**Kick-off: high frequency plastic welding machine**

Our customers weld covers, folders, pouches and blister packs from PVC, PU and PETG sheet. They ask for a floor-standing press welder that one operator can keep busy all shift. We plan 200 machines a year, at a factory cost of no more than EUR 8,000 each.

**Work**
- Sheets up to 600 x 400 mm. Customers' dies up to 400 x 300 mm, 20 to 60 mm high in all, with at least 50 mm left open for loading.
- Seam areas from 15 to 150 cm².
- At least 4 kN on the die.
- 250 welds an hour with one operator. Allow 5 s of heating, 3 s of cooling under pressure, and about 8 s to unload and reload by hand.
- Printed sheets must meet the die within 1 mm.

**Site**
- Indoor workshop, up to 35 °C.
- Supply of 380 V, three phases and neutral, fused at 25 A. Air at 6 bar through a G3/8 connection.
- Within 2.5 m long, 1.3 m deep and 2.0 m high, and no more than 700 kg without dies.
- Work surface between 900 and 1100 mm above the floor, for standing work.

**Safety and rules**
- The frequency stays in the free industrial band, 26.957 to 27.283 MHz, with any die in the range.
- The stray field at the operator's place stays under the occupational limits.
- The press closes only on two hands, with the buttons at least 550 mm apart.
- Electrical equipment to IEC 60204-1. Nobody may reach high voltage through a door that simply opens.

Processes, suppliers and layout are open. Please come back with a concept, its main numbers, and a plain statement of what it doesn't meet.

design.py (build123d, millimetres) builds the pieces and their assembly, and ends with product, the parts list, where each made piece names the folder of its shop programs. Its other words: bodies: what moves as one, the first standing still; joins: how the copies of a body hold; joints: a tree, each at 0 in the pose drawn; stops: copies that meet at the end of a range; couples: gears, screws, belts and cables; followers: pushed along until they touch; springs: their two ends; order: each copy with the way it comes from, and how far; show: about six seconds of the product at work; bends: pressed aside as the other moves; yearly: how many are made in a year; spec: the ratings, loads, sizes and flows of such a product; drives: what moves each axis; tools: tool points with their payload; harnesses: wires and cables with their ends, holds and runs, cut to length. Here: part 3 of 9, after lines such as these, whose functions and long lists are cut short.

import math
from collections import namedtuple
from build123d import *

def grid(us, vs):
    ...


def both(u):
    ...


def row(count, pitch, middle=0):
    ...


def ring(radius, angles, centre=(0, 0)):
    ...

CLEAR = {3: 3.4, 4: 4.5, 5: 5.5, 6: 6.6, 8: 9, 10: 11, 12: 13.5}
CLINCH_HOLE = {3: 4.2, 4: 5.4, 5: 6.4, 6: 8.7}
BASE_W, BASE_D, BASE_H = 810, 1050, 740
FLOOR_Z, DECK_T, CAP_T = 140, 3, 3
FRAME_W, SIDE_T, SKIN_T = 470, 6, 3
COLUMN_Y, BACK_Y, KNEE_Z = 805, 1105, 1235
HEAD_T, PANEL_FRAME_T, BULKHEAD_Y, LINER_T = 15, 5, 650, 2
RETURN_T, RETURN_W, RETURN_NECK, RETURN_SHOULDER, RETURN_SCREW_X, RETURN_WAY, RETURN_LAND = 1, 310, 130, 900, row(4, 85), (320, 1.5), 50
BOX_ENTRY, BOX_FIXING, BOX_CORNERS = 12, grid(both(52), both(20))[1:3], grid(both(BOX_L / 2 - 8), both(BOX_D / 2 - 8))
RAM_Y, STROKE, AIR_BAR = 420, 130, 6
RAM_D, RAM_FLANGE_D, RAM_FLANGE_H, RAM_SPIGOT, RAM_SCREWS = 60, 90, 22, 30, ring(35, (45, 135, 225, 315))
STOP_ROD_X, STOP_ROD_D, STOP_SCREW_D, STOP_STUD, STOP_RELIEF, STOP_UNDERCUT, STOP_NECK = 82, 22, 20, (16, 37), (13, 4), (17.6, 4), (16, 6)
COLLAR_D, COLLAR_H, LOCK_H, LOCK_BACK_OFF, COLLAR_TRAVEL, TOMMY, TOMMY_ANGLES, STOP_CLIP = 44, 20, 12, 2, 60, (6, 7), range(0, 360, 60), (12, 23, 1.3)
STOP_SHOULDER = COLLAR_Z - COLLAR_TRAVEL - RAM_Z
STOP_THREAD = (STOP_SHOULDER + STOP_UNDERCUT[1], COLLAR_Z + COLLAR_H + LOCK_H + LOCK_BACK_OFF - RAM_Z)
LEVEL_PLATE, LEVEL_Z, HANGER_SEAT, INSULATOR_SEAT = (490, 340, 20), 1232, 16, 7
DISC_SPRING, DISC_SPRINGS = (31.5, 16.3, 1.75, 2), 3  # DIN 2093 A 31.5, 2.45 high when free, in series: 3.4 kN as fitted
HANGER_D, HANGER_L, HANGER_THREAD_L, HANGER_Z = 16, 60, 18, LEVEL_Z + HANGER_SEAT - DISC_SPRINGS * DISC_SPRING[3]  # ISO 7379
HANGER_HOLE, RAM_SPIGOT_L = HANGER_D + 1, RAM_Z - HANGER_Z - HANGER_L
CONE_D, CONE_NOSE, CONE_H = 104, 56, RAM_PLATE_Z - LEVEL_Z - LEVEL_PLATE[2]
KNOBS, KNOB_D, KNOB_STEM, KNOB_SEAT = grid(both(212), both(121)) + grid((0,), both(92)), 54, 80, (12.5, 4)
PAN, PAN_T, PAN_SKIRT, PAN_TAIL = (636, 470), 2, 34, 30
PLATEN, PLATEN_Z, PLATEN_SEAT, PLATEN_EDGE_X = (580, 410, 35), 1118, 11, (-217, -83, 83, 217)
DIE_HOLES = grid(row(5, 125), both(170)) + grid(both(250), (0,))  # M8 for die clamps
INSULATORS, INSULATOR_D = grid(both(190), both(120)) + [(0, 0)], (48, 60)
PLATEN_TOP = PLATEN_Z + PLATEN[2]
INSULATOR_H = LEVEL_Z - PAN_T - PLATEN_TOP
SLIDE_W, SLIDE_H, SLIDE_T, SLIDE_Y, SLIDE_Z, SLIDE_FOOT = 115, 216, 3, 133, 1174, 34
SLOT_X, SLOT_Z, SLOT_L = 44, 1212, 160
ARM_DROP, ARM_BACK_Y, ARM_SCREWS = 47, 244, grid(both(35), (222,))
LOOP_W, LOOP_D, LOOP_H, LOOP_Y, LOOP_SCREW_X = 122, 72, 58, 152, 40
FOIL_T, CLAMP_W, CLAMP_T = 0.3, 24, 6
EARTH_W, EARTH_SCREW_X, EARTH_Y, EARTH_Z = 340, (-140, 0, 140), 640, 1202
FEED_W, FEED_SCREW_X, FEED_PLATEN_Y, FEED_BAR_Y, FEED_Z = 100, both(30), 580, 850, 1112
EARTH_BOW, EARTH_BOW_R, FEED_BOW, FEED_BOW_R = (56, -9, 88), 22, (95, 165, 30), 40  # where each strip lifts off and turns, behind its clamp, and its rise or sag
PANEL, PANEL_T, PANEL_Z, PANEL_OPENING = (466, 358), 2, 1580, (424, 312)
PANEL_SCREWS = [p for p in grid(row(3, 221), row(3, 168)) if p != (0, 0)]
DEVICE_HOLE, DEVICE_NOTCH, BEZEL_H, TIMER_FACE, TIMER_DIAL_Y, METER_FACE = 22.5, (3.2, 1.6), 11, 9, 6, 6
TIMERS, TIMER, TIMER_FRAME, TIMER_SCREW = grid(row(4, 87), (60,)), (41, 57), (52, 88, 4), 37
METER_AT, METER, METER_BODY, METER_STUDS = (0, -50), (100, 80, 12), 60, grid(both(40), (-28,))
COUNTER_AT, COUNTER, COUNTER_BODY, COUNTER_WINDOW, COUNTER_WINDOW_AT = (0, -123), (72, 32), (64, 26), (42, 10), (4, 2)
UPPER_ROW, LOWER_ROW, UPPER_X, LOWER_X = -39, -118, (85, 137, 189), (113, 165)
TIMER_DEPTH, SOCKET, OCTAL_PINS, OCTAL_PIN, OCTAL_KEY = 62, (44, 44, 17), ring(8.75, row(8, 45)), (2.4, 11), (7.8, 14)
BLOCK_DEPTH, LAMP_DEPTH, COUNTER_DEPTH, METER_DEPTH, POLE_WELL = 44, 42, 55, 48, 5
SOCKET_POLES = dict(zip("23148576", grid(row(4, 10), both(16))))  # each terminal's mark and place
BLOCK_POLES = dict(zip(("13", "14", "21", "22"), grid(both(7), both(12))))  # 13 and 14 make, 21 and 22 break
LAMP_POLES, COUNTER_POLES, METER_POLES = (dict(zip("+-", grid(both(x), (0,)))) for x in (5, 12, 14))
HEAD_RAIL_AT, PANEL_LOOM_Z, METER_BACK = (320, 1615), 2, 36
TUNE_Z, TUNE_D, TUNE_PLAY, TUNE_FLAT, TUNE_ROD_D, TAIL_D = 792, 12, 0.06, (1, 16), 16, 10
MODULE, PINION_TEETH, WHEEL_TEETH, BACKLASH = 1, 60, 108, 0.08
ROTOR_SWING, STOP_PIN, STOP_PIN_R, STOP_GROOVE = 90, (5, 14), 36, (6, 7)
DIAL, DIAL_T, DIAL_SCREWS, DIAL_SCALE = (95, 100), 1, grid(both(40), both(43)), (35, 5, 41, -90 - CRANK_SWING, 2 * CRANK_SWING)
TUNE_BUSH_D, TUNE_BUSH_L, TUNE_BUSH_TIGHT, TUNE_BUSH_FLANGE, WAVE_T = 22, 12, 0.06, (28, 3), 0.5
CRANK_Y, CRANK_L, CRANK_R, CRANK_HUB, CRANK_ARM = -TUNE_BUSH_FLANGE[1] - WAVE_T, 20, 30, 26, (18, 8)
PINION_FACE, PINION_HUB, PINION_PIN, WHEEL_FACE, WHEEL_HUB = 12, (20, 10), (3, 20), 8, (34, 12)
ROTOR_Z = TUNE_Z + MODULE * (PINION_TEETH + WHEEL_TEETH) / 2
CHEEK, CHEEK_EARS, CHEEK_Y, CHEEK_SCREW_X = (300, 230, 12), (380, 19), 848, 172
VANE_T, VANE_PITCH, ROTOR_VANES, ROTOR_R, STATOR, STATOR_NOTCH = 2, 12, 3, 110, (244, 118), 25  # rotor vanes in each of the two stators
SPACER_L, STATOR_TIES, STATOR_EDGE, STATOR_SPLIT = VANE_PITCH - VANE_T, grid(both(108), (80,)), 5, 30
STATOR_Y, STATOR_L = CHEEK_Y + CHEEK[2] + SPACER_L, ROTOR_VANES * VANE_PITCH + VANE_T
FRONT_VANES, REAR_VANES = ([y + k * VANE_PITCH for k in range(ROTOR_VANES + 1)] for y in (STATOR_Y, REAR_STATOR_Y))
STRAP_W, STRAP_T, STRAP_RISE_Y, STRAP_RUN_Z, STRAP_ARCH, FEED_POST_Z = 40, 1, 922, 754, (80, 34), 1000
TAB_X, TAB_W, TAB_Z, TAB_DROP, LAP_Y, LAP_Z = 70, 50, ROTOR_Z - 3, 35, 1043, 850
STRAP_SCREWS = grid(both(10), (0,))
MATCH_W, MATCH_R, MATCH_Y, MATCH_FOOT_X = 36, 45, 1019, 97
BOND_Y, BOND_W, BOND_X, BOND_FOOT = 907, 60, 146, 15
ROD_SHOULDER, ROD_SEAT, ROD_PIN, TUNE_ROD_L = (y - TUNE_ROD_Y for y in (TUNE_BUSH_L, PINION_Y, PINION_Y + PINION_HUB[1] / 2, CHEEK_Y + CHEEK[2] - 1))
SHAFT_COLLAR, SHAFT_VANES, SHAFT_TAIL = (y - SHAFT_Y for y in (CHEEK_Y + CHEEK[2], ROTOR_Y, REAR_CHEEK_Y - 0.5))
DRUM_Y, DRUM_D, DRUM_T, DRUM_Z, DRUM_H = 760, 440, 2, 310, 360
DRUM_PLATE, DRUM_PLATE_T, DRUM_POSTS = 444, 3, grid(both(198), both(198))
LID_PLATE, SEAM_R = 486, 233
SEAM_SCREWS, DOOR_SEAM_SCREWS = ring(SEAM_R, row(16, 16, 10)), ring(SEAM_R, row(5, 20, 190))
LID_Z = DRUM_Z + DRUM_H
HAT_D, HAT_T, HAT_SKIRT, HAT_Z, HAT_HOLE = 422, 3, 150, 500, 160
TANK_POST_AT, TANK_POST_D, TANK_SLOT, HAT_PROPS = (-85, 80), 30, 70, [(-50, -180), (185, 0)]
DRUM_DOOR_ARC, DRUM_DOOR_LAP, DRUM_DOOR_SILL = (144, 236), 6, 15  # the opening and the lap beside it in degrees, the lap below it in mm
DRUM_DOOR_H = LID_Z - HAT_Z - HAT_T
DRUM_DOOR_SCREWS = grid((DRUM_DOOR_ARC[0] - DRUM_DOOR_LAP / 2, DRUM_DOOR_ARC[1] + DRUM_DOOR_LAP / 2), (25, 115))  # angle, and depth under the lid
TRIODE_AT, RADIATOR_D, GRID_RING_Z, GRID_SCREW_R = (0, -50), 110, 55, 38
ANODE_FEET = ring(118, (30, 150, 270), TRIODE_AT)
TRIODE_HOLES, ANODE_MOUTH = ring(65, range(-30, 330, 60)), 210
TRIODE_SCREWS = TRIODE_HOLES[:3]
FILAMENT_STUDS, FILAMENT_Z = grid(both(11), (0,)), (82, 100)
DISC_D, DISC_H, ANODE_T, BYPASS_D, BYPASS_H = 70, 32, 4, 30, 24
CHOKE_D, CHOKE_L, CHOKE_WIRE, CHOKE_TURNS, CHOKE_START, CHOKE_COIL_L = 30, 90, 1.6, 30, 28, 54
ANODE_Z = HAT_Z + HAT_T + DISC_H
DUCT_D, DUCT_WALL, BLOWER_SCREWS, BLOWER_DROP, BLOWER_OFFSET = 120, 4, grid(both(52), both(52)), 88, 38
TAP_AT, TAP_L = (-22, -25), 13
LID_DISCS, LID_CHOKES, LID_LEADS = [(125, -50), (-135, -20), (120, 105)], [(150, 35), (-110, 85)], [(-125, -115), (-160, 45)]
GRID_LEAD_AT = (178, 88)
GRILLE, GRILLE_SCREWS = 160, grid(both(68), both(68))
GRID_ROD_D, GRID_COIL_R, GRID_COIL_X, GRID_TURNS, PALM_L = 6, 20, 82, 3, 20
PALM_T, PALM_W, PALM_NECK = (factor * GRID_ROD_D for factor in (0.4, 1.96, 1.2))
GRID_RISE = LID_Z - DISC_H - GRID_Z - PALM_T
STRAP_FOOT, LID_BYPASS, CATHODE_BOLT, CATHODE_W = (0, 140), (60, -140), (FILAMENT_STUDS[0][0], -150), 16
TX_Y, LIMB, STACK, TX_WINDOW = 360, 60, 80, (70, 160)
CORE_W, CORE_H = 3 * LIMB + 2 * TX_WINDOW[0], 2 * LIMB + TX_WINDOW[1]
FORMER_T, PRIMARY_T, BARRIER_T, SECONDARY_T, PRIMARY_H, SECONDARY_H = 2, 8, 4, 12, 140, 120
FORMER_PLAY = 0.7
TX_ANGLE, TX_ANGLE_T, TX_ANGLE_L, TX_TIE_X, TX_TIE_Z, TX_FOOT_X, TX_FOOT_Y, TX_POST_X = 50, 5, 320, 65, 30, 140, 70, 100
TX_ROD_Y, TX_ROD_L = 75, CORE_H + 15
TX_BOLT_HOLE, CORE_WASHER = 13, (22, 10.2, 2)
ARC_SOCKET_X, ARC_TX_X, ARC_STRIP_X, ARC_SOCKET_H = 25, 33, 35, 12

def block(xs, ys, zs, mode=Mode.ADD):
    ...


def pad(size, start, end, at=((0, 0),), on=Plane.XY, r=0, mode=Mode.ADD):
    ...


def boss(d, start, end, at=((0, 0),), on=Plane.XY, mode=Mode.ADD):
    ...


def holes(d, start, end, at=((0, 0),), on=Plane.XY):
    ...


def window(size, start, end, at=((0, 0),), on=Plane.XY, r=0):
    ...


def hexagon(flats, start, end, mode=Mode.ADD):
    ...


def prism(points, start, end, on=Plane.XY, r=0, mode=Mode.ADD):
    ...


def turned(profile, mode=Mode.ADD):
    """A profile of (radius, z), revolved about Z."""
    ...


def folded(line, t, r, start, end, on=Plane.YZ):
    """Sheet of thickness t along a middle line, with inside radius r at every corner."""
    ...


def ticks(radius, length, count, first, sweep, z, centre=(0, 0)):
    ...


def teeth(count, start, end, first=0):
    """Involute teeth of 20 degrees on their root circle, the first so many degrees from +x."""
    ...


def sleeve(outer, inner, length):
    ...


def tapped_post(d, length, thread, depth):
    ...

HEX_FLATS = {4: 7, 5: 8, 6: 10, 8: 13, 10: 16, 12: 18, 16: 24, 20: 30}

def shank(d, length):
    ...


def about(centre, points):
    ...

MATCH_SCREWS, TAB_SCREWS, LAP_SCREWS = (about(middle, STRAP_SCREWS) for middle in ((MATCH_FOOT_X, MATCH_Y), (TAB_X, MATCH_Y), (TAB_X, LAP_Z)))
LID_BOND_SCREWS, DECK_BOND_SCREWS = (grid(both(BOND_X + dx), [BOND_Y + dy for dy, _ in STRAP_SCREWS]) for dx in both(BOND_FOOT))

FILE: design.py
def make_stop_rod():
    """Its shoulder seats on the ram plate at z = 0; the two collars run on the fine thread, between a second shoulder and a clip."""
    r, screw, stud, relief, undercut, neck, groove = (d / 2 for d in (STOP_ROD_D, STOP_SCREW_D, STOP_STUD[0], STOP_RELIEF[0], STOP_UNDERCUT[0], STOP_NECK[0], STOP_CLIP[0]))
    low, end, top = -STOP_STUD[1], STOP_THREAD[1], STOP_THREAD[1] + STOP_NECK[1]
    with BuildPart() as p:
        turned([(0, low), (stud - 1.5, low), (stud, low + 1.5), (stud, -STOP_RELIEF[1]), (relief, -STOP_RELIEF[1]), (relief, 0), (r, 0),
                (r, STOP_SHOULDER), (undercut, STOP_SHOULDER), (undercut, STOP_THREAD[0]), (screw, STOP_THREAD[0]),
                (screw, end - 1), (screw - 1, end), (neck, end), (neck, top - 0.5), (neck - 0.5, top), (0, top)])
        turned([(groove, end), (neck, end), (neck, end + STOP_CLIP[2] + 0.05), (groove, end + STOP_CLIP[2] + 0.05)], Mode.SUBTRACT)  # DIN 6799 groove
    return p.part


def make_stop_clip():
    groove, outside, t = STOP_CLIP
    with BuildPart() as p:
        boss(outside, 0, t)
        holes(groove, 0, t)
        block((0, outside), both(0.31 * groove), (0, t), Mode.SUBTRACT)
    return p.part


def tommy_collar(high):
    """Turned with a tommy bar through the hand hole. With the dies shut on a shim of the seam's thickness, each stop collar is run down onto the head plate, so that both bear alike."""
    with BuildPart() as p:
        boss(COLLAR_D, 0, high)
        chamfer(p.edges().filter_by(GeomType.CIRCLE), 1)
        holes(STOP_SCREW_D, 0, high)
        for angle in TOMMY_ANGLES:
            holes(TOMMY[0], COLLAR_D / 2 - TOMMY[1], COLLAR_D / 2, [(0, high / 2)], Plane.YZ.rotated((0, 0, angle)))
    return p.part


def make_stop_collar():
    return tommy_collar(COLLAR_H)


def make_lock_collar():
    return tommy_collar(LOCK_H)


def make_disc_spring():
    """As fitted, with its rim on z = 0; it holds the levelling plate up against the cone and lets it rock."""
    outside, bore, t, high = DISC_SPRING
    with BuildPart() as p:
        turned([(outside / 2, 0), (outside / 2, t), (bore / 2 + 1, high), (bore / 2, high), (bore / 2, high - t), (outside / 2 - 1, 0)])
    return p.part


def make_hanger_screw():
    """A shoulder screw that is tightened home on the ram, so that its length sets the disc springs."""
    r = HANGER_D / 2
    with BuildPart() as p:
        turned([*shank(12, HANGER_L + HANGER_THREAD_L), (6, -HANGER_L), (r, -HANGER_L), (r, 0), (12, 0), (12, 10), (11, 11), (0, 11)])
        hexagon(8, 5, 11, Mode.SUBTRACT)
    return p.part


def make_pivot_cone():
    """The levelling plate rocks on its crowned nose at z = 0."""
    with BuildPart() as p:
        spigot = RAM_SPIGOT / 2 - 0.05
        turned([(HANGER_HOLE / 2, 0), (16, 0), (CONE_NOSE / 2, 1), (CONE_D / 2, CONE_H - 4), (CONE_D / 2, CONE_H), (spigot, CONE_H), (spigot, CONE_H + 7), (spigot - 1, CONE_H + 8), (HANGER_HOLE / 2, CONE_H + 8)])
    return p.part


def make_levelling_knob():
    """The tip of its screw is z = 0."""
    with BuildPart() as p:
        z, r = KNOB_STEM, KNOB_D / 2
        turned([(0, z), (10, z), (13, z + 12), (r, z + 20), (r, z + 32), (r - 7, z + 38), (0, z + 38)])
        holes(14, z + 12, z + 38, ring(r + 2.5, range(0, 360, 60)))
        holes(12, z, z + 24)
    return p.part


def make_levelling_screw():
    with BuildPart() as p:
        turned([(0, 0), (4, 0), (6, 2), (6, KNOB_STEM + 24), (0, KNOB_STEM + 24)])
    return p.part


def make_levelling_plate():
    t = LEVEL_PLATE[2]
    with BuildPart() as p:
        pad(LEVEL_PLATE, 0, t, r=3)
        holes(HANGER_HOLE, 0, t)
        holes(DISC_SPRING[0] + 1, 0, HANGER_SEAT)
        holes(CLEAR[10], 0, t, INSULATORS[:4])
        holes(18, INSULATOR_SEAT, t, INSULATORS[:4])
        holes(KNOB_SEAT[0], t - KNOB_SEAT[1], t, KNOBS)  # the screws' tips keep the plate from turning
    return p.part


def make_shield_pan():
    """Skirts at front and sides; the rear is open for the feed strip."""
    x, y, m = PAN[0] / 2, PAN[1] / 2, PAN_T / 2
    with BuildPart() as p:
        folded([(m - x, -PAN_SKIRT), (m - x, -m), (x - m, -m), (x - m, -PAN_SKIRT)], PAN_T, PAN_T, -y, y - 2 * PAN_T, Plane.XZ)
        folded([(m - y, -PAN_SKIRT), (m - y, -m), (0, -m)], PAN_T, PAN_T, *both(x - 2 * PAN_T))
        for start in (-x, x - PAN_T):
            prism([(y, -PAN_SKIRT), (y + PAN_TAIL, -PAN_SKIRT), (y + PAN_TAIL, 3 - PAN_SKIRT), (y, -3 * PAN_T)], start, start + PAN_T, Plane.YZ)
        holes(CLEAR[10], -PAN_T, 0, INSULATORS[:4])
        holes(DISC_SPRING[0] + 1, -PAN_T, 0)
        holes(CLEAR[6], -PAN_T, 0, about((0, -RAM_Y), ARM_SCREWS))
        holes(CLEAR[5], -PAN_T, 0, grid(EARTH_SCREW_X, (EARTH_Y - RAM_Y,)))
    return p.part


def make_insulator():
    low, high = (d / 2 for d in INSULATOR_D)
    with BuildPart() as p:
        turned([(0, 0), (low - 2, 0), (low, 3), (high, INSULATOR_H), (0, INSULATOR_H)])
        holes(10, 0, 20)
        holes(10, INSULATOR_H - 20, INSULATOR_H)
    return p.part


def make_platen():
    t = PLATEN[2]
    with BuildPart() as p:
        pad(PLATEN, 0, t, r=4)
        holes(CLEAR[10], 0, t, INSULATORS)
        holes(18, 0, PLATEN_SEAT, INSULATORS)
        holes(8, 0, 18, DIE_HOLES)
        holes(10, PLATEN[1] / 2 - 20, PLATEN[1] / 2, grid(PLATEN_EDGE_X, (t / 2,)), Plane.XZ)
        holes(6, t - 16, t, grid(FEED_SCREW_X, (FEED_PLATEN_Y - RAM_Y,)))
    return p.part


def make_earth_arm():
    """Lies on the pan at z = 0 and turns down behind the slide."""
    y, m = SLIDE_Y + 1.5 * SLIDE_T, SLIDE_T / 2
    with BuildPart() as p:
        folded([(y, -ARM_DROP), (y, m), (ARM_BACK_Y, m)], SLIDE_T, SLIDE_T + 1, *both(SLIDE_W / 2))
        holes(CLEAR[6], 0, SLIDE_T, ARM_SCREWS)
        holes(CLEAR[6], -ARM_BACK_Y, 0, grid(both(SLOT_X), (SLOT_Z - LEVEL_Z,)), Plane.XZ)
    return p.part


def make_earth_slide():
    """Its face is y = 0 and its sole z = 0."""
    m = SLIDE_T / 2
    with BuildPart() as p:
        folded([(m, SLIDE_H), (m, m), (SLIDE_FOOT, m)], SLIDE_T, SLIDE_T + 1, *both(SLIDE_W / 2))
        with BuildSketch(Plane.XZ):
            with Locations(*grid(both(SLOT_X), (SLOT_Z - SLIDE_Z + SLOT_L / 2,))):
                SlotOverall(SLOT_L + 6, 7, rotation=90)
        extrude(amount=-SLIDE_T, mode=Mode.SUBTRACT)
        holes(CLEAR[4], 0, SLIDE_T, grid(both(LOOP_SCREW_X), (LOOP_Y - SLIDE_Y,)))
    return p.part


def make_earth_loop():
    """A strip bent into an oval that closes under the slide; its top is z = 0."""
    r, flat = (LOOP_H - FOIL_T) / 2, (LOOP_D - LOOP_H) / 2
    top, bottom = -FOIL_T / 2, FOIL_T / 2 - LOOP_H
    with BuildPart() as p:
        with BuildSketch(Plane.YZ):
            with BuildLine():
                Line((flat, top), (-flat, top))
                CenterArc((-flat, top - r), r, 90, 180)
                Line((-flat, bottom), (flat, bottom))
                CenterArc((flat, top - r), r, -90, 174)
            trace(line_width=FOIL_T)
        extrude(amount=LOOP_W / 2, both=True)
        holes(CLEAR[4], -FOIL_T, 0, grid(both(LOOP_SCREW_X), (0,)))
    return p.part


def clamp_bar(length, width, d, xs):
    with BuildPart() as p:
        pad((length, width), 0, CLAMP_T, r=3)
        holes(d, 0, CLAMP_T, grid(xs, (0,)))
    return p.part


def make_loop_bar():
    return clamp_bar(SLIDE_W, 12, 4, both(LOOP_SCREW_X))


def make_earth_clamp():
    return clamp_bar(EARTH_W, CLAMP_W, CLEAR[5], EARTH_SCREW_X)


def make_feed_clamp():
    return clamp_bar(FEED_W, CLAMP_W, CLEAR[6], FEED_SCREW_X)


def make_earth_strip():
    """Looped from the pan to the throat, so that the whole stroke bends it by no more than 290 N/mm2."""
    y, z, (lift, turn, rise) = COLUMN_Y - FOIL_T / 2, LEVEL_Z + FOIL_T / 2, EARTH_BOW
    with BuildPart() as p:
        folded([(EARTH_Y - CLAMP_W / 2, z), (EARTH_Y + lift, z), (EARTH_Y + turn, z + rise), (y - rise - 4, z + rise), (y, z - 4), (y, EARTH_Z - CLAMP_W / 2)],
               FOIL_T, EARTH_BOW_R, *both(EARTH_W / 2))
        holes(CLEAR[5], z - 1, z + 1, grid(EARTH_SCREW_X, (EARTH_Y,)))
        holes(CLEAR[5], -y - 1, 1 - y, grid(EARTH_SCREW_X, (EARTH_Z,)), Plane.XZ)
    return p.part


def make_feed_strip():
    """Sags from the platen through the window to the feed bar: over the stroke it bends by 200 N/mm2, and stays 45 mm from earth."""
    z0, z1, (lift, turn, sag) = PLATEN_TOP + FOIL_T / 2, FEED_Z + FOIL_T / 2, FEED_BOW
    with BuildPart() as p:
        folded([(FEED_PLATEN_Y - CLAMP_W / 2, z0), (FEED_PLATEN_Y + lift, z0), (FEED_PLATEN_Y + turn, z1 - sag), (FEED_BAR_Y - 32, z1), (FEED_BAR_Y + CLAMP_W / 2, z1)],
               FOIL_T, FEED_BOW_R, *both(FEED_W / 2))
        holes(CLEAR[6], FEED_Z - 1, PLATEN_TOP + 1, grid(FEED_SCREW_X, (FEED_PLATEN_Y, FEED_BAR_Y)))
    return p.part


# Control panel; every device has the panel's face at z = 0
LAMPS = grid((-UPPER_X[2], -UPPER_X[1], -UPPER_X[0], UPPER_X[0]), (UPPER_ROW,))
SELECTORS = [(-LOWER_X[1], LOWER_ROW), (-LOWER_X[0], LOWER_ROW), (UPPER_X[1], UPPER_ROW)]
RAISE_AT, STOP_AT, LOWER_AT = (UPPER_X[2], UPPER_ROW), (LOWER_X[0], LOWER_ROW), (LOWER_X[1], LOWER_ROW)
TIMER_SCREWS = [(x, y + dy) for x, y in TIMERS for dy in both(TIMER_SCREW)]


def device_holes(start, end, at):
    """22 hole of IEC 60947-5-1, with the notch that keeps a device from turning."""
    holes(DEVICE_HOLE, start, end, at)
    window((DEVICE_NOTCH[0], 2 * DEVICE_NOTCH[1]), start, end, about((0, DEVICE_HOLE / 2), at))

def make_control_panel():
    with BuildPart() as p:
        pad(PANEL, -PANEL_T, 0, r=3)
        holes(CLEAR[4], -PANEL_T, 0, PANEL_SCREWS + about(METER_AT, METER_STUDS))
        device_holes(-PANEL_T, 0, LAMPS + SELECTORS + [RAISE_AT, STOP_AT, LOWER_AT])
        window((TIMER[0] + 1, TIMER[1] + 1), -PANEL_T, 0, TIMERS)
        holes(CLINCH_HOLE[3], -PANEL_T, 0, TIMER_SCREWS)
        holes(METER_BODY + 1, -PANEL_T, 0, [METER_AT])
        window(COUNTER_BODY, -PANEL_T, 0, [COUNTER_AT])
    return p.part


def make_timer_frame():
    with BuildPart() as p:
        pad(TIMER_FRAME, 0, TIMER_FRAME[2], r=4)
        window(TIMER, 0, TIMER_FRAME[2])
        holes(CLEAR[3], 0, TIMER_FRAME[2], grid((0,), both(TIMER_SCREW)))
    return p.part


def octal_plug(mode):
    """The eight-pin base of IEC 60067: 2 and 7 the supply; 8 changes from 5 to 6, and 1 from 4 to 3, when the time is up."""
    for (d, length), places in ((OCTAL_PIN, OCTAL_PINS), (OCTAL_KEY, [(0, 0)])):
        boss(d, -TIMER_DEPTH - length, -TIMER_DEPTH, places, mode=mode)


def make_timer_socket():
    back = -TIMER_DEPTH - SOCKET[2]
    with BuildPart() as p:
        pad(SOCKET, back, -TIMER_DEPTH, r=3)
        octal_plug(Mode.SUBTRACT)
        holes(7, back, back + POLE_WELL, SOCKET_POLES.values())
    return p.part


def make_timer():
    with BuildPart() as p:
        pad(TIMER, -TIMER_DEPTH, TIMER_FACE)
        chamfer(p.edges().group_by(Axis.Z)[-1], 1)
        octal_plug(Mode.ADD)
        holes(6.1, 0, TIMER_FACE, [(0, TIMER_DIAL_Y)])
        ticks(17.6, 1.2, 11, -45, 270, TIMER_FACE, (0, TIMER_DIAL_Y))
        boss(3, TIMER_FACE, TIMER_FACE + 1, grid(both(13), (-21,)))
    return p.part


def make_timer_dial():
    with BuildPart() as p:
        turned([(0, -TIMER_FACE), (3, -TIMER_FACE), (3, 0.2), (17, 0.2), (16, 5), (10, 5), (9, 14), (0, 14)])
        window((1.2, 9), 13.5, 14, [(0, 5)])
    return p.part


def make_meter():
    with BuildPart() as p:
        pad((METER[0] - 4, METER[1] - 4), 0, METER_FACE, r=1)
        boss(METER_BODY, -METER_BACK, 0)
        boss(4, -12, 0, METER_STUDS)
        boss(5, -METER_DEPTH, -METER_BACK, METER_POLES.values())
        ticks(44, 4, 21, 45, 90, METER_FACE, (0, -26))
        boss(16, METER_FACE, METER_FACE + 2, [(0, -26)])
        prism([(0.4, -25.6), (-32, 6.5), (-32.5, 6), (-0.4, -26.4)], METER_FACE + 1, METER_FACE + 1.5)
    return p.part


def make_meter_cover():
    with BuildPart() as p:
        pad(METER, 0, METER[2], r=3)
        window((METER[0] - 4, METER[1] - 4), 0, METER[2] - 1.5, r=1)
    return p.part


def make_meter_mask():
    with BuildPart() as p:
        pad((METER[0] - 4.2, 15), METER_FACE + 2, METER[2] - 1.5, [(0, -30.4)], r=1)
        boss(20, METER_FACE + 2, METER[2] - 1.5, [(0, -24)])
    return p.part


def make_counter():
    with BuildPart() as p:
        pad(COUNTER, 0, 5, r=2)
        pad(COUNTER_BODY, -COUNTER_DEPTH, 0)
        holes(5, -COUNTER_DEPTH, POLE_WELL - COUNTER_DEPTH, COUNTER_POLES.values())
        window(COUNTER_WINDOW, 2, 5, [COUNTER_WINDOW_AT])
        pad((7, 8), 5, 8, [(-26, 0)])
    return p.part


def make_counter_drums():
    """What the window shows of the six number drums."""
    with BuildPart() as p:
        pad(COUNTER_WINDOW, 2, 3)
        pad((6, COUNTER_WINDOW[1] - 1), 3, 4, grid(row(6, COUNTER_WINDOW[0] / 6), (0,)))
    return p.part


def make_counter_pane():
    with BuildPart() as p:
        pad(COUNTER_WINDOW, 4, 5)
    return p.part


def make_lamp():
    with BuildPart() as p:
        turned([(0, -LAMP_DEPTH), (10, -LAMP_DEPTH), (10, -20), (11, -20), (11, 0), (15, 0), (15, 8), (13, 12), (7, 14), (0, 14.5)])
        holes(5, -LAMP_DEPTH, POLE_WELL - LAMP_DEPTH, LAMP_POLES.values())
    return p.part


def make_device_nut():
    with BuildPart() as p:
        boss(29, 0, 6)
        holes(22, 0, 6)
    return p.part


def make_operator_body():
    """Bezel and threaded neck of a 22 device."""
    with BuildPart() as p:
        turned([(0, -18), (11, -18), (11, 0), (14.5, 0), (14.5, 9), (13, BEZEL_H), (11.5, BEZEL_H), (11.5, 2), (5.05, 2), (5.05, -14), (0, -14)])
        block(both(1.5), (10, 12.7), (0.2 - PANEL_T, 0))  # key
    return p.part


def make_contact_block():
    with BuildPart() as p:
        pad((30, 38), 0, 18, r=3)
        pad((28, 36), 18, BLOCK_DEPTH)
        holes(22, 0, 17)
        holes(5, BLOCK_DEPTH - POLE_WELL, BLOCK_DEPTH, BLOCK_POLES.values())
    return p.part


def make_button_cap():
    with BuildPart() as p:
        turned([(0, -10), (5, -10), (5, 6), (11.4, 6), (11.4, BEZEL_H + 1), (8, BEZEL_H + 2), (0, BEZEL_H + 2)])
    return p.part


def make_mushroom():
    with BuildPart() as p:
        turned([(0, -10), (5, -10), (5, 6), (11.4, 6), (11.4, 17), (20, 17), (20, 25), (16, 29), (8, 31), (0, 31.5)])
    return p.part


def make_selector_knob():
    with BuildPart() as p:
        turned([(0, -14), (5, -14), (5, 6), (11.4, 6), (11.4, BEZEL_H + 3), (0, BEZEL_H + 3)])
        pad((8, 26), BEZEL_H + 1, BEZEL_H + 16, r=3)
    return p.part


# Tuning capacitor, 20 to 120 pF: an insulated rotor couples two stators, so no current crosses a moving contact; vanes and cheeks lie about the rotor's axis
def cheek(bearing, arch=(), notch=()):
    """The arch is in its sole and the notch in its right edge."""
    low = BASE_H + RETURN_T - ROTOR_Z
    half = [(CHEEK_EARS[0] / 2, low), (CHEEK_EARS[0] / 2, low + CHEEK_EARS[1]), (CHEEK[0] / 2, low + CHEEK_EARS[1]), (CHEEK[0] / 2, low + CHEEK[1])]
    prism([*about((0, low), arch), *half[:3], *notch, half[3], *[(-x, y) for x, y in reversed(half)]], 0, CHEEK[2], r=6)
    holes(bearing, 0, CHEEK[2])
    holes(CLEAR[8], 0, CHEEK[2], STATOR_TIES)
    holes(CLEAR[5], -low - CHEEK_EARS[1], -low, grid(both(CHEEK_SCREW_X), (CHEEK[2] / 2,)), Plane.XZ)


GROOVE_SWING = ROTOR_SWING - math.degrees((STOP_GROOVE[0] - STOP_PIN[0]) / 2 / STOP_PIN_R)


def make_front_cheek():
    """The wheel's pin runs in the groove, whose ends stop the rotor at least and most."""
    with BuildPart() as p:
        cheek(TUNE_D)
        holes(TAIL_D, 0, CHEEK[2], [(0, TUNE_Z - ROTOR_Z)])
        with BuildSketch(Plane.XY.offset(CHEEK[2])):
            with BuildLine(mode=Mode.PRIVATE):
                middle = CenterArc((0, 0), STOP_PIN_R, 90 - GROOVE_SWING, 2 * GROOVE_SWING)
            SlotArc(middle, STOP_GROOVE[0])
        extrude(amount=-STOP_GROOVE[1], dir=(0, 0, 1), mode=Mode.SUBTRACT)
    return p.part


def make_rear_cheek():
    """Open for the output strap and for the input bar's tab."""
    (wide, high), x, top = STRAP_ARCH, TAB_X - TAB_W / 2 - 7, TAB_Z - ROTOR_Z + 7
    bottom = top - TAB_DROP - 14
    with BuildPart() as p:
        cheek(TAIL_D, [(-wide / 2, 0), (-wide / 2, high), (wide / 2, high), (wide / 2, 0)], [(CHEEK[0] / 2, bottom), (x, bottom), (x, top), (CHEEK[0] / 2, top)])
    return p.part


def stator_outline():
    pad(STATOR, 0, VANE_T, [(0, STATOR_EDGE + STATOR[1] / 2)], r=10)
    holes(2 * STATOR_NOTCH, 0, VANE_T)
    holes(CLEAR[8], 0, VANE_T, STATOR_TIES)


def make_stator_vane():
    with BuildPart() as p:
        stator_outline()
    return p.part


def make_feed_bar():
    """The first stator vane, which runs on up the column to behind the window."""
    m, top, face = VANE_T / 2, FEED_Z - ROTOR_Z - VANE_T / 2, STATOR_Y + VANE_T
    with BuildPart() as p:
        stator_outline()
        folded([(STATOR[1], m), (top, m), (top, face - FEED_BAR_Y + CLAMP_W / 2)], VANE_T, 2 * VANE_T, *both(FEED_W / 2))
        holes(CLEAR[6], -top - m, m - top, grid(FEED_SCREW_X, (face - FEED_BAR_Y,)), Plane.XZ)
        holes(CLEAR[6], 0, VANE_T, [(0, FEED_POST_Z - ROTOR_Z)])
    return p.part


def make_input_bar():
    """The last stator vane; its tab reaches through the rear cheek to the matching coil and the output strap."""
    m, face, level = VANE_T / 2, REAR_VANES[-1] + VANE_T, TAB_Z - ROTOR_Z
    back = face - LAP_Y - m
    with BuildPart() as p:
        stator_outline()
        folded([(STATOR_EDGE + 5, m), (level - m, m), (level - m, back), (level - TAB_DROP, back)], VANE_T, 2 * VANE_T, TAB_X - TAB_W / 2, TAB_X + TAB_W / 2)
        holes(CLEAR[6], -level, VANE_T - level, [(x, face - y) for x, y in TAB_SCREWS], Plane.XZ)
        holes(CLEAR[6], back - m, back + m, about((0, -ROTOR_Z), LAP_SCREWS))
    return p.part


def make_feed_post():
    return tapped_post(25, STATOR_Y - COLUMN_Y - LINER_T - SKIN_T, 6, 22)


def make_rotor_vane():
    with BuildPart() as p:
        with BuildSketch() as s:
            Circle(ROTOR_R)
            Rectangle(2 * ROTOR_R, ROTOR_R, align=(Align.CENTER, Align.MAX), mode=Mode.SUBTRACT)
            fillet(s.vertices().group_by(Axis.Y)[0], 8)
            Circle(14)
            Circle(TUNE_D / 2 + 0.1, mode=Mode.SUBTRACT)
            with Locations((TUNE_D / 2 + 0.05, 0)):
                Rectangle(2, TUNE_D)  # bears on the shaft's flat
        extrude(amount=VANE_T)
    return p.part


def make_stator_spacer():
    return sleeve(16, 8.5, SPACER_L)


def make_rotor_spacer():
    return sleeve(20, TUNE_D + 0.2, SPACER_L)


def make_rotor_sleeve():
    """Spans the gap between the stators."""
    return sleeve(20, TUNE_D + 0.2, STATOR_SPLIT + VANE_PITCH)


def shaft_flats(*spans):
    for zs in spans:
        block(both(TUNE_D / 2), (TUNE_D / 2 - TUNE_FLAT[0], TUNE_D / 2), zs, Mode.SUBTRACT)


SHAFT_FLATS, ROD_FLATS = [(0, TUNE_FLAT[1]), (SHAFT_VANES, SHAFT_TAIL)], [(0, TUNE_FLAT[1])]


def make_rotor_shaft():
    """From its front end; the collar runs on the front cheek."""
    r, front, tail, end = TUNE_D / 2, (TUNE_D - TUNE_PLAY) / 2, (TAIL_D - TUNE_PLAY) / 2, SHAFT_TAIL + CHEEK[2] + 1
    with BuildPart() as p:
        turned([(0, 0), (front - 0.5, 0), (front, 0.5), (front, SHAFT_COLLAR), (10, SHAFT_COLLAR), (10, SHAFT_VANES), (r, SHAFT_VANES),
                (r, SHAFT_TAIL - 1), (tail, SHAFT_TAIL), (tail, end - 0.5), (tail - 0.5, end), (0, end)])
        shaft_flats(*SHAFT_FLATS)
    return p.part


def make_tuning_wheel():
    """From the front of its hub; nine tenths of a turn of the crank, clockwise, take the vanes from least to most."""
    hub, long = WHEEL_HUB
    with BuildPart() as p:
        teeth(WHEEL_TEETH, long, long + WHEEL_FACE)
        boss(hub, 0, long)
        holes(TUNE_D, 0, long + WHEEL_FACE)
        holes(STOP_PIN[0], long, long + WHEEL_FACE, [(0, STOP_PIN_R)])
        holes(5, -hub, 0, [(0, long / 2)], Plane.XZ)
    return p.part


def make_tuning_pinion():
    hub, long = PINION_HUB
    with BuildPart() as p:
        teeth(PINION_TEETH, long, long + PINION_FACE, 180 / PINION_TEETH)
        boss(hub, 0, long)
        holes(TAIL_D, 0, long + PINION_FACE)
        holes(PINION_PIN[0], *both(hub), [(0, long / 2)], Plane.XZ)
    return p.part


def make_dowel(d, length):
    with BuildPart() as p:
        boss(d, 0, length)
        chamfer(p.edges().filter_by(GeomType.CIRCLE), 0.1 * d)
    return p.part


def make_tuning_rod():
    """From the crank's end; the front shoulder bears on the bush, and the tail carries the pinion and runs in the front cheek."""
    r, tail, body = (TUNE_D - TUNE_PLAY) / 2, (TAIL_D - TUNE_PLAY) / 2, TUNE_ROD_D / 2
    with BuildPart() as p:
        turned([(0, 0), (r - 0.5, 0), (r, 0.5), (r, ROD_SHOULDER), (body, ROD_SHOULDER), (body, ROD_SEAT), (tail, ROD_SEAT),
                (tail, TUNE_ROD_L - 1.5), (tail - 1.5, TUNE_ROD_L), (0, TUNE_ROD_L)])
        shaft_flats(*ROD_FLATS)
        holes(PINION_PIN[0], *both(TAIL_D), [(0, ROD_PIN)], Plane.XZ)
    return p.part


def make_tuning_bush():
    with BuildPart() as p:
        r, (flange, t) = (TUNE_BUSH_D + TUNE_BUSH_TIGHT) / 2, TUNE_BUSH_FLANGE
        turned([(TUNE_D / 2, -TUNE_BUSH_L), (r - 0.5, -TUNE_BUSH_L), (r, 1 - TUNE_BUSH_L), (r, 0), (flange / 2, 0), (flange / 2, t - 0.5), (flange / 2 - 0.5, t), (TUNE_D / 2, t)])
    return p.part


def make_wave_washer():
    return sleeve(24, 13, WAVE_T)  # its three waves as fitted


def make_dial_plate():
    with BuildPart() as p:
        pad(DIAL, 0, DIAL_T, r=3)
        holes(TUNE_BUSH_FLANGE[0] + 1, 0, DIAL_T)
        holes(CLEAR[3], 0, DIAL_T, DIAL_SCREWS)
        ticks(*DIAL_SCALE, DIAL_T)
    return p.part


def make_crank():
    wide, t = CRANK_ARM
    with BuildPart() as p:
        boss(CRANK_HUB, 0, CRANK_L)
        with BuildSketch(Plane.XY.offset(CRANK_L - t)) as s:
            Circle(CRANK_HUB / 2)
            with Locations((0, -CRANK_R / 2)):
                SlotCenterToCenter(CRANK_R, wide, rotation=90)
            fillet(s.vertices().filter_by_position(Axis.Y, -CRANK_HUB / 2, -1), 8)
        extrude(amount=t)
        holes(TUNE_D, 0, CRANK_L)
        holes(8, 0, CRANK_L, [(0, -CRANK_R)])
        holes(5, -CRANK_HUB, 0, [(0, CRANK_L - t)], Plane.XZ)
    return p.part


def make_crank_knob():
    with BuildPart() as p:
        turned([*shank(8, 8), (4, 0), (8, 0), (7, 12), (0, 12)])
        with Locations((0, 0, 22)):
            Sphere(17)
    return p.part


# Oscillator; its plates lie about the drum's axis
def tank_slot(start, end):
    """The post slides along it to set the frequency: outward raises it."""
    with BuildSketch(Plane.XY.offset(start)) as s:
        with Locations(TANK_POST_AT):
            SlotCenterToCenter(TANK_SLOT, CLEAR[8])
    extrude(s.sketch, end - start, mode=Mode.SUBTRACT)


def make_drum_floor():
    with BuildPart() as p:
        pad((DRUM_PLATE, DRUM_PLATE), -DRUM_PLATE_T, 0, r=12)
        holes(CLEAR[8], -DRUM_PLATE_T, 0, DRUM_POSTS)
        tank_slot(-DRUM_PLATE_T, 0)
        holes(CLEAR[6], -DRUM_PLATE_T, 0, HAT_PROPS)
        holes(CLINCH_HOLE[5], -DRUM_PLATE_T, 0, about(TRIODE_AT, BLOWER_SCREWS))
        holes(100, -DRUM_PLATE_T, 0, [TRIODE_AT])
    return p.part


def drum_sector(radii, zs, angles, mode=Mode.ADD):
    with BuildSketch(Plane.XZ.rotated((0, 0, angles[0]))) as s:
        with Locations((radii[0], zs[0])):
            Rectangle(radii[1] - radii[0], zs[1] - zs[0], align=Align.MIN)
    revolve(s.sketch, Axis.Z, angles[1] - angles[0], mode=mode)


def drum_door_holes(d):
    for angle, drop in DRUM_DOOR_SCREWS:
        holes(d, 0, DRUM_D, [(0, DRUM_H - drop)], Plane.YZ.rotated((0, 0, angle)))


def make_drum():
    """The opening faces the side doors: through it the tank post is set, and the triode is changed once grid coil and cathode strap are off."""
    with BuildPart() as p:
        boss(DRUM_D, 0, DRUM_H)
        holes(DRUM_D - 2 * DRUM_T, 0, DRUM_H)
        drum_sector((HAT_D / 2, DRUM_D), (DRUM_H - DRUM_DOOR_H, DRUM_H), DRUM_DOOR_ARC, Mode.SUBTRACT)
        drum_door_holes(CLINCH_HOLE[5])
    return p.part


DRUM_DOOR_Z, DRUM_DOOR_ENDS = (DRUM_H - DRUM_DOOR_H - DRUM_DOOR_SILL, DRUM_H - 0.5), (DRUM_DOOR_ARC[0] - DRUM_DOOR_LAP, DRUM_DOOR_ARC[1] + DRUM_DOOR_LAP)


def make_drum_door():
    with BuildPart() as p:
        drum_sector((DRUM_D / 2, DRUM_D / 2 + DRUM_T), DRUM_DOOR_Z, DRUM_DOOR_ENDS)
        drum_door_holes(CLEAR[6])  # wide, as both shells are rolled
    return p.part


def make_drum_flange():
    """Welded round the drum's rim; the lid is screwed to it at close pitch, as the tank's current crosses this seam."""
    with BuildPart() as p:
        drum_sector((DRUM_D / 2, LID_PLATE / 2), (-DRUM_PLATE_T, 0), (DRUM_DOOR_ENDS[1] + 1, DRUM_DOOR_ENDS[0] + 359))
        holes(CLINCH_HOLE[4], -DRUM_PLATE_T, 0, SEAM_SCREWS)
    return p.part


def make_door_flange():
    """Carries the seam on along the drum's door."""
    with BuildPart() as p:
        drum_sector((DRUM_D / 2 + DRUM_T, LID_PLATE / 2), (-DRUM_PLATE_T, 0), DRUM_DOOR_ARC)
        holes(CLEAR[5], -DRUM_PLATE_T, 0, DOOR_SEAM_SCREWS)
    return p.part


LID_HANGERS = LID_DISCS + [LID_BYPASS, CATHODE_BOLT]


def make_drum_lid():
    with BuildPart() as p:
        pad((LID_PLATE, LID_PLATE), 0, DRUM_PLATE_T, r=30)
        holes(CLEAR[4], 0, DRUM_PLATE_T, SEAM_SCREWS)
        holes(CLEAR[8], 0, DRUM_PLATE_T, DRUM_POSTS)
        holes(CLEAR[6], 0, DRUM_PLATE_T, LID_HANGERS + LID_CHOKES)
        holes(GRILLE - 14, 0, DRUM_PLATE_T, [TRIODE_AT])
        holes(CLINCH_HOLE[4], 0, DRUM_PLATE_T, about(TRIODE_AT, GRILLE_SCREWS) + DOOR_SEAM_SCREWS)
        holes(CLINCH_HOLE[5], 0, DRUM_PLATE_T, about((0, -DRUM_Y), LID_BOND_SCREWS))
        holes(40, 0, DRUM_PLATE_T, LID_LEADS)
        holes(BOX_ENTRY, 0, DRUM_PLATE_T, [GRID_LEAD_AT])
        window((110, 130), 0, DRUM_PLATE_T, [(0, 135)], r=25)
    return p.part


def make_drum_grille():
    with BuildPart() as p:
        pad((GRILLE, GRILLE), 0, DRUM_T, r=8)
        window((7, 110), 0, DRUM_T, grid(row(10, 11), (0,)), r=3)
        holes(CLEAR[4], 0, DRUM_T, GRILLE_SCREWS)
    return p.part


def make_drum_leg():
    high = DRUM_Z - DRUM_PLATE_T - FLOOR_Z
    with BuildPart() as p:
        turned([(0, 0), (11, 0), (11, high), (4, high), (4, high + 17), (3, high + 18), (0, high + 18)])
        holes(8, 0, 22)
    return p.part


def make_drum_post():
    return tapped_post(20, DRUM_H, 8, 22)


def make_tank_post():
    """With the drum round it, the tank's inductance: 93 nH. Its slots span 26.4 to 28.5 MHz."""
    return tapped_post(TANK_POST_D, HAT_Z - DRUM_Z, 8, 22)


def make_hat_prop():
    return tapped_post(25, HAT_Z - DRUM_Z, 6, 20)


def make_hat():
    with BuildPart() as p:
        boss(HAT_D, 0, HAT_T)
        holes(HAT_HOLE, 0, HAT_T, [TRIODE_AT])
        tank_slot(0, HAT_T)
        holes(CLEAR[6], 0, HAT_T, HAT_PROPS + ANODE_FEET + [STRAP_FOOT])
    return p.part


def make_hat_skirt():
    """Faces the drum across 7 mm of air: 255 of the tank's 370 pF."""
    return sleeve(HAT_D, HAT_D - 2 * DRUM_T, HAT_SKIRT)


def make_anode_plate():
    """Open on one side, so that the triode slides out when it is lifted off the duct."""
    with BuildPart() as p:
        prism(ring(164, (30, 150, 270)), 0, ANODE_T, r=30)
        with BuildSketch():
            with PolarLocations(RADIATOR_D / 2, 1, ANODE_MOUTH):
                SlotCenterToCenter(RADIATOR_D, RADIATOR_D + 1)
        extrude(amount=ANODE_T, mode=Mode.SUBTRACT)
        holes(CLEAR[6], 0, ANODE_T, about((0, -TRIODE_AT[1]), ANODE_FEET))
        holes(4, 0, ANODE_T, TRIODE_SCREWS)
    return p.part


def make_triode():
    """Its anode flange seats on z = 0; the grid ring and two filament studs stand above."""
    r = RADIATOR_D / 2
    with BuildPart() as p:
        turned([(0, -60), (24, -60), (24, 14), (28, 14), (28, GRID_RING_Z - 4), (45, GRID_RING_Z - 4), (45, GRID_RING_Z), (22, GRID_RING_Z), (22, FILAMENT_Z[0]), (0, FILAMENT_Z[0])])
        turned([(r - 1.5, -60), (r, -60), (r, 0), (r + 17, 0), (r + 17, 3), (r - 1.5, 3)])
        with BuildSketch(Plane.XY.offset(-60)):
            with PolarLocations(23, 36):
                Rectangle(r - 24, 1, align=(Align.MIN, Align.CENTER))
        extrude(amount=72)
        boss(6, *FILAMENT_Z, FILAMENT_STUDS)
        holes(CLEAR[4], 0, 3, TRIODE_HOLES)
        holes(4, GRID_RING_Z - 4, GRID_RING_Z, ring(GRID_SCREW_R, range(0, 360, 60)))
    return p.part


def make_disc_capacitor():
    r = DISC_D / 2
    with BuildPart() as p:
        half = [(0, 0), (7, 0), (7, 10), (r - 12, 12), (r - 9, 7), (r - 2, 7), (r, 10)]
        turned(half + [(x, DISC_H - z) for x, z in reversed(half)])
        holes(6, 0, 11)
        holes(6, DISC_H - 11, DISC_H)
    return p.part


def make_standoff():
    return tapped_post(24, DISC_H, 6, 11)


def make_air_duct():
    """The triode's jacket stands 24 mm deep in it."""
    return sleeve(DUCT_D, DUCT_D - 2 * DUCT_WALL, HAT_Z + HAT_T - DRUM_Z)


def make_choke_former():
    return tapped_post(CHOKE_D, CHOKE_L, 6, 22)


def make_choke_coil():
    """One layer of 13 uH, which is 2.2 kilohm at 27.12 MHz."""
    return sleeve(CHOKE_D + 4, CHOKE_D, CHOKE_COIL_L)


def make_bypass_capacitor():
    return tapped_post(BYPASS_D, BYPASS_H, 6, 10)


def make_grid_coil():
    """From the grid ring up to the grid capacitor, with the lower palm's middle at z = 0.
    Its 0.28 uH and the triode's anode-to-grid capacitance return an eighth of the anode's swing to the grid, reversed: 625 V peak, which sustain the oscillation but cannot overcome the arc suppressor's bias."""
    with BuildPart() as p:
        with BuildLine():
            turns = Helix(GRID_RISE / GRID_TURNS, GRID_RISE / GRID_TURNS, GRID_COIL_R, lefthand=True)
        with BuildSketch(Plane.XZ) as section:
            with Locations((GRID_COIL_R, 0)):
                Circle(GRID_ROD_D / 2)
        turn = sweep(section.sketch, turns, is_frenet=True, mode=Mode.PRIVATE)
        with Locations(*[Pos(GRID_COIL_X, -GRID_COIL_R, k * GRID_RISE / GRID_TURNS) * Rot(Z=90) for k in range(GRID_TURNS)]):
            add(turn)
        for x, z, inward in ((GRID_SCREW_R, 0, 1), (LID_DISCS[0][0], GRID_RISE, -1)):
            heel = x + inward * PALM_L / 2
            boss(GRID_ROD_D, heel + inward * PALM_NECK, GRID_COIL_X, [(0, z)], Plane.YZ)
            with BuildSketch(Plane.YZ.offset(heel)) as flat:
                with Locations((0, z)):
                    Rectangle(PALM_W, PALM_T)
            with BuildSketch(Plane.YZ.offset(heel + inward * PALM_NECK)) as rod:
                with Locations((0, z)):
                    Circle(GRID_ROD_D / 2)
            loft([flat.sketch, rod.sketch])
            extrude(flat.sketch, -inward * PALM_L)
        holes(CLEAR[4], *both(PALM_T), [(GRID_SCREW_R, 0)])
        holes(CLEAR[6], GRID_RISE - PALM_T, GRID_RISE + PALM_T, [(LID_DISCS[0][0], 0)])
    return p.part


def make_cathode_strap():
    """From one filament stud, at the origin, up to the lid: the tube's current returns to earth by it."""
    m, far = STRAP_T / 2, CATHODE_BOLT[1] - TRIODE_AT[1]
    top = LID_Z - ANODE_Z - ANODE_T - FILAMENT_Z[0] - m
    with BuildPart() as p:
        folded([(8, m), (-28, m), (-28, top), (far - 8, top)], STRAP_T, 3, *both(CATHODE_W / 2))
        holes(CLEAR[6], 0, top + m, [(0, 0), (0, far)])
    return p.part


def make_output_strap():
    """From the output capacitor up through lid and deck, under the rotor, and up behind the tuner to the input bar."""
    m, x, knee, lap = STRAP_T / 2, STRAP_W / 2, STRAP_RUN_Z + 12, (LAP_Z - 14, LAP_Z + 12)
    foot, back = DRUM_Y + STRAP_FOOT[1], (-LAP_Y, STRAP_T - LAP_Y)
    with BuildPart() as p:
        folded([(foot - 12, ANODE_Z + m), (STRAP_RISE_Y, ANODE_Z + m), (STRAP_RISE_Y, STRAP_RUN_Z), (LAP_Y - m, STRAP_RUN_Z), (LAP_Y - m, knee)], STRAP_T, 3, -x, x)
        prism([(-x, knee), (x, knee), (TAB_X + x, lap[0]), (TAB_X + x, lap[1]), (TAB_X - x, lap[1]), (-x, lap[1] - TAB_X)], *back, Plane.XZ)
        holes(CLEAR[6], ANODE_Z, ANODE_Z + STRAP_T, [(0, foot)])
        holes(CLEAR[6], *back, LAP_SCREWS, Plane.XZ)
    return p.part


def make_matching_coil():
    """One open turn of 120 nH, from the input bar to the column liner. With the 30 pF output capacitor it steps the tank's 3400 V down to what a die needs;
    the tuning capacitor cancels it and the feed's inductance, so that dies of 10 to 180 cm2 all get 25 W/cm2, and the work pulls the frequency by about 1% either way."""
    m, far = STRAP_T / 2, MATCH_FOOT_X + 20 + MATCH_R
    low = BASE_H + RETURN_T + m
    with BuildPart() as p:
        folded([(TAB_X - 20, TAB_Z + m), (far, TAB_Z + m), (far, low), (MATCH_FOOT_X - 20, low)], STRAP_T, MATCH_R, -MATCH_Y - MATCH_W / 2, MATCH_W / 2 - MATCH_Y, Plane.XZ)
        holes(CLEAR[6], TAB_Z, TAB_Z + STRAP_T, TAB_SCREWS)
        holes(CLEAR[5], low - m, low + m, MATCH_SCREWS)
    return p.part


def make_bond_strap():
    """From the drum's lid, at z = 0, up through the deck's window and onto the column liner."""
    m, top, reach = STRAP_T / 2, BASE_H + RETURN_T - LID_Z - DRUM_PLATE_T, BOND_FOOT + 10
    with BuildPart() as p:
        folded([(-reach, m), (0, m), (0, top + m), (reach, top + m)], STRAP_T, 3, *both(BOND_W / 2))
        for y in both(BOND_FOOT):
            holes(CLEAR[5], 0, top + STRAP_T, about((0, y), STRAP_SCREWS))
    return p.part


def make_blower():
    """Its outlet flange is z = 0; wheel and motor lie along X."""
    axis = [(BLOWER_OFFSET, -BLOWER_DROP)]
    with BuildPart() as p:
        boss(146, -42, 42, axis, Plane.YZ)
        block(both(42), (-34, 35), (-BLOWER_DROP, -5))
        pad((124, 124), -6, 0, r=8)
        boss(88, 42, 132, axis, Plane.YZ)
        holes(142, -40, 40, axis, Plane.YZ)
        block(both(40), (-32, 33), (-BLOWER_DROP, 0), Mode.SUBTRACT)
        holes(92, -42, -40, axis, Plane.YZ)
        pad((100, 2), -42, -40, grid((BLOWER_OFFSET,), row(9, 10, -BLOWER_DROP)), Plane.YZ)
        holes(10.1, 40, 100, axis, Plane.YZ)
        holes(CLEAR[5], -6, 0, BLOWER_SCREWS)
        holes(CLEAR[5], 40, 42, [TAP_AT], Plane.YZ)  # drilled on fitting, for the pressure tap
    return p.part


def make_pressure_tap():
    """Leads the pressure in the blower's outlet to the airflow switch."""
    with BuildPart() as p:
        turned([*shank(5, 8), (2.5, 0), (2, 3), (2, TAP_L - 4), (2.5, TAP_L - 4), (1.8, TAP_L), (0, TAP_L)])
        hexagon(HEX_FLATS[5], 0, 3)
        holes(2, -8, TAP_L)
    return p.part


def make_blower_wheel():
    with BuildPart() as p:
        turned([(0, 34), (58, 34), (58, 36), (5, 36), (5, 100), (0, 100)])
        turned([(46, -36), (58, -36), (58, -34), (46, -34)])
        with BuildSketch(Plane.XY.offset(-34)):
            with PolarLocations(52, 20):
                Rectangle(11, 1, rotation=30)
        extrude(amount=68)
    return p.part


# High-voltage supply; the core stands on z = 0. Its laminations and windings are drawn as solids
def make_core():
    with BuildPart() as p:
        pad((CORE_W, STACK), 0, CORE_H - LIMB)
        window((TX_WINDOW[0], STACK), LIMB, CORE_H, grid(both((LIMB + TX_WINDOW[0]) / 2), (0,)))
        holes(TX_BOLT_HOLE, *both(STACK), grid(both(TX_TIE_X), (TX_TIE_Z,)), Plane.XZ)
    return p.part


def make_yoke():
    with BuildPart() as p:
        pad((CORE_W, STACK), 0, LIMB)
        holes(TX_BOLT_HOLE, *both(STACK), grid(both(TX_TIE_X), (LIMB - TX_TIE_Z,)), Plane.XZ)
    return p.part


def coil_layer(under, thick, high):
    with BuildPart() as p:
        for grown, mode in ((under + thick, Mode.ADD), (under, Mode.SUBTRACT)):
            pad([side + 2 * (FORMER_PLAY + grown) for side in (LIMB, STACK)], *both(high / 2), r=2 + grown, mode=mode)
    return p.part


def make_coil_former():
    return coil_layer(0, FORMER_T, TX_WINDOW[1])


def make_primary_coil():
    return coil_layer(FORMER_T, PRIMARY_T, PRIMARY_H)


def make_coil_barrier():
    return coil_layer(FORMER_T + PRIMARY_T, BARRIER_T, TX_WINDOW[1] - 6)


def make_secondary_coil():
    return coil_layer(FORMER_T + PRIMARY_T + BARRIER_T, SECONDARY_T, SECONDARY_H)


def core_angle():
    """Its back lies on the core at y = 0."""
    block(both(TX_ANGLE_L / 2), (0, TX_ANGLE), (0, TX_ANGLE_T))
    block(both(TX_ANGLE_L / 2), (0, TX_ANGLE_T), (0, TX_ANGLE))
    holes(TX_BOLT_HOLE, -TX_ANGLE_T, 0, grid(both(TX_TIE_X), (TX_TIE_Z,)), Plane.XZ)
    holes(12, 0, TX_ANGLE_T, grid(both(TX_FOOT_X), (TX_FOOT_Y - STACK / 2,)))

def make_core_foot():
    with BuildPart() as p:
        core_angle()
        holes(8, 0, TX_ANGLE_T, grid(both(TX_TIE_X), (TX_ROD_Y - STACK / 2,)))
    return p.part


def make_core_clamp():
    """The tie rods draw it and the yoke down onto the limbs; its outer holes take the lifting shackles."""
    with BuildPart() as p:
        core_angle()
        holes(CLEAR[8], 0, TX_ANGLE_T, grid(both(TX_TIE_X), (TX_ROD_Y - STACK / 2,)))
        holes(CLEAR[6], 0, TX_ANGLE_T, grid(both(TX_POST_X), (TX_FOOT_Y - STACK / 2,)))
        holes(3, -TX_ANGLE_T, 0, grid(both(ARC_STRIP_X), (TX_TIE_Z,)), Plane.XZ)
    return p.part


def make_core_sleeve():
    """With a washer at each end it insulates a bolt from core and angles, which would else close a turn round the middle limb's flux."""
    return sleeve(TX_BOLT_HOLE - 0.2, CORE_WASHER[1], STACK + 2 * TX_ANGLE_T - 0.2)
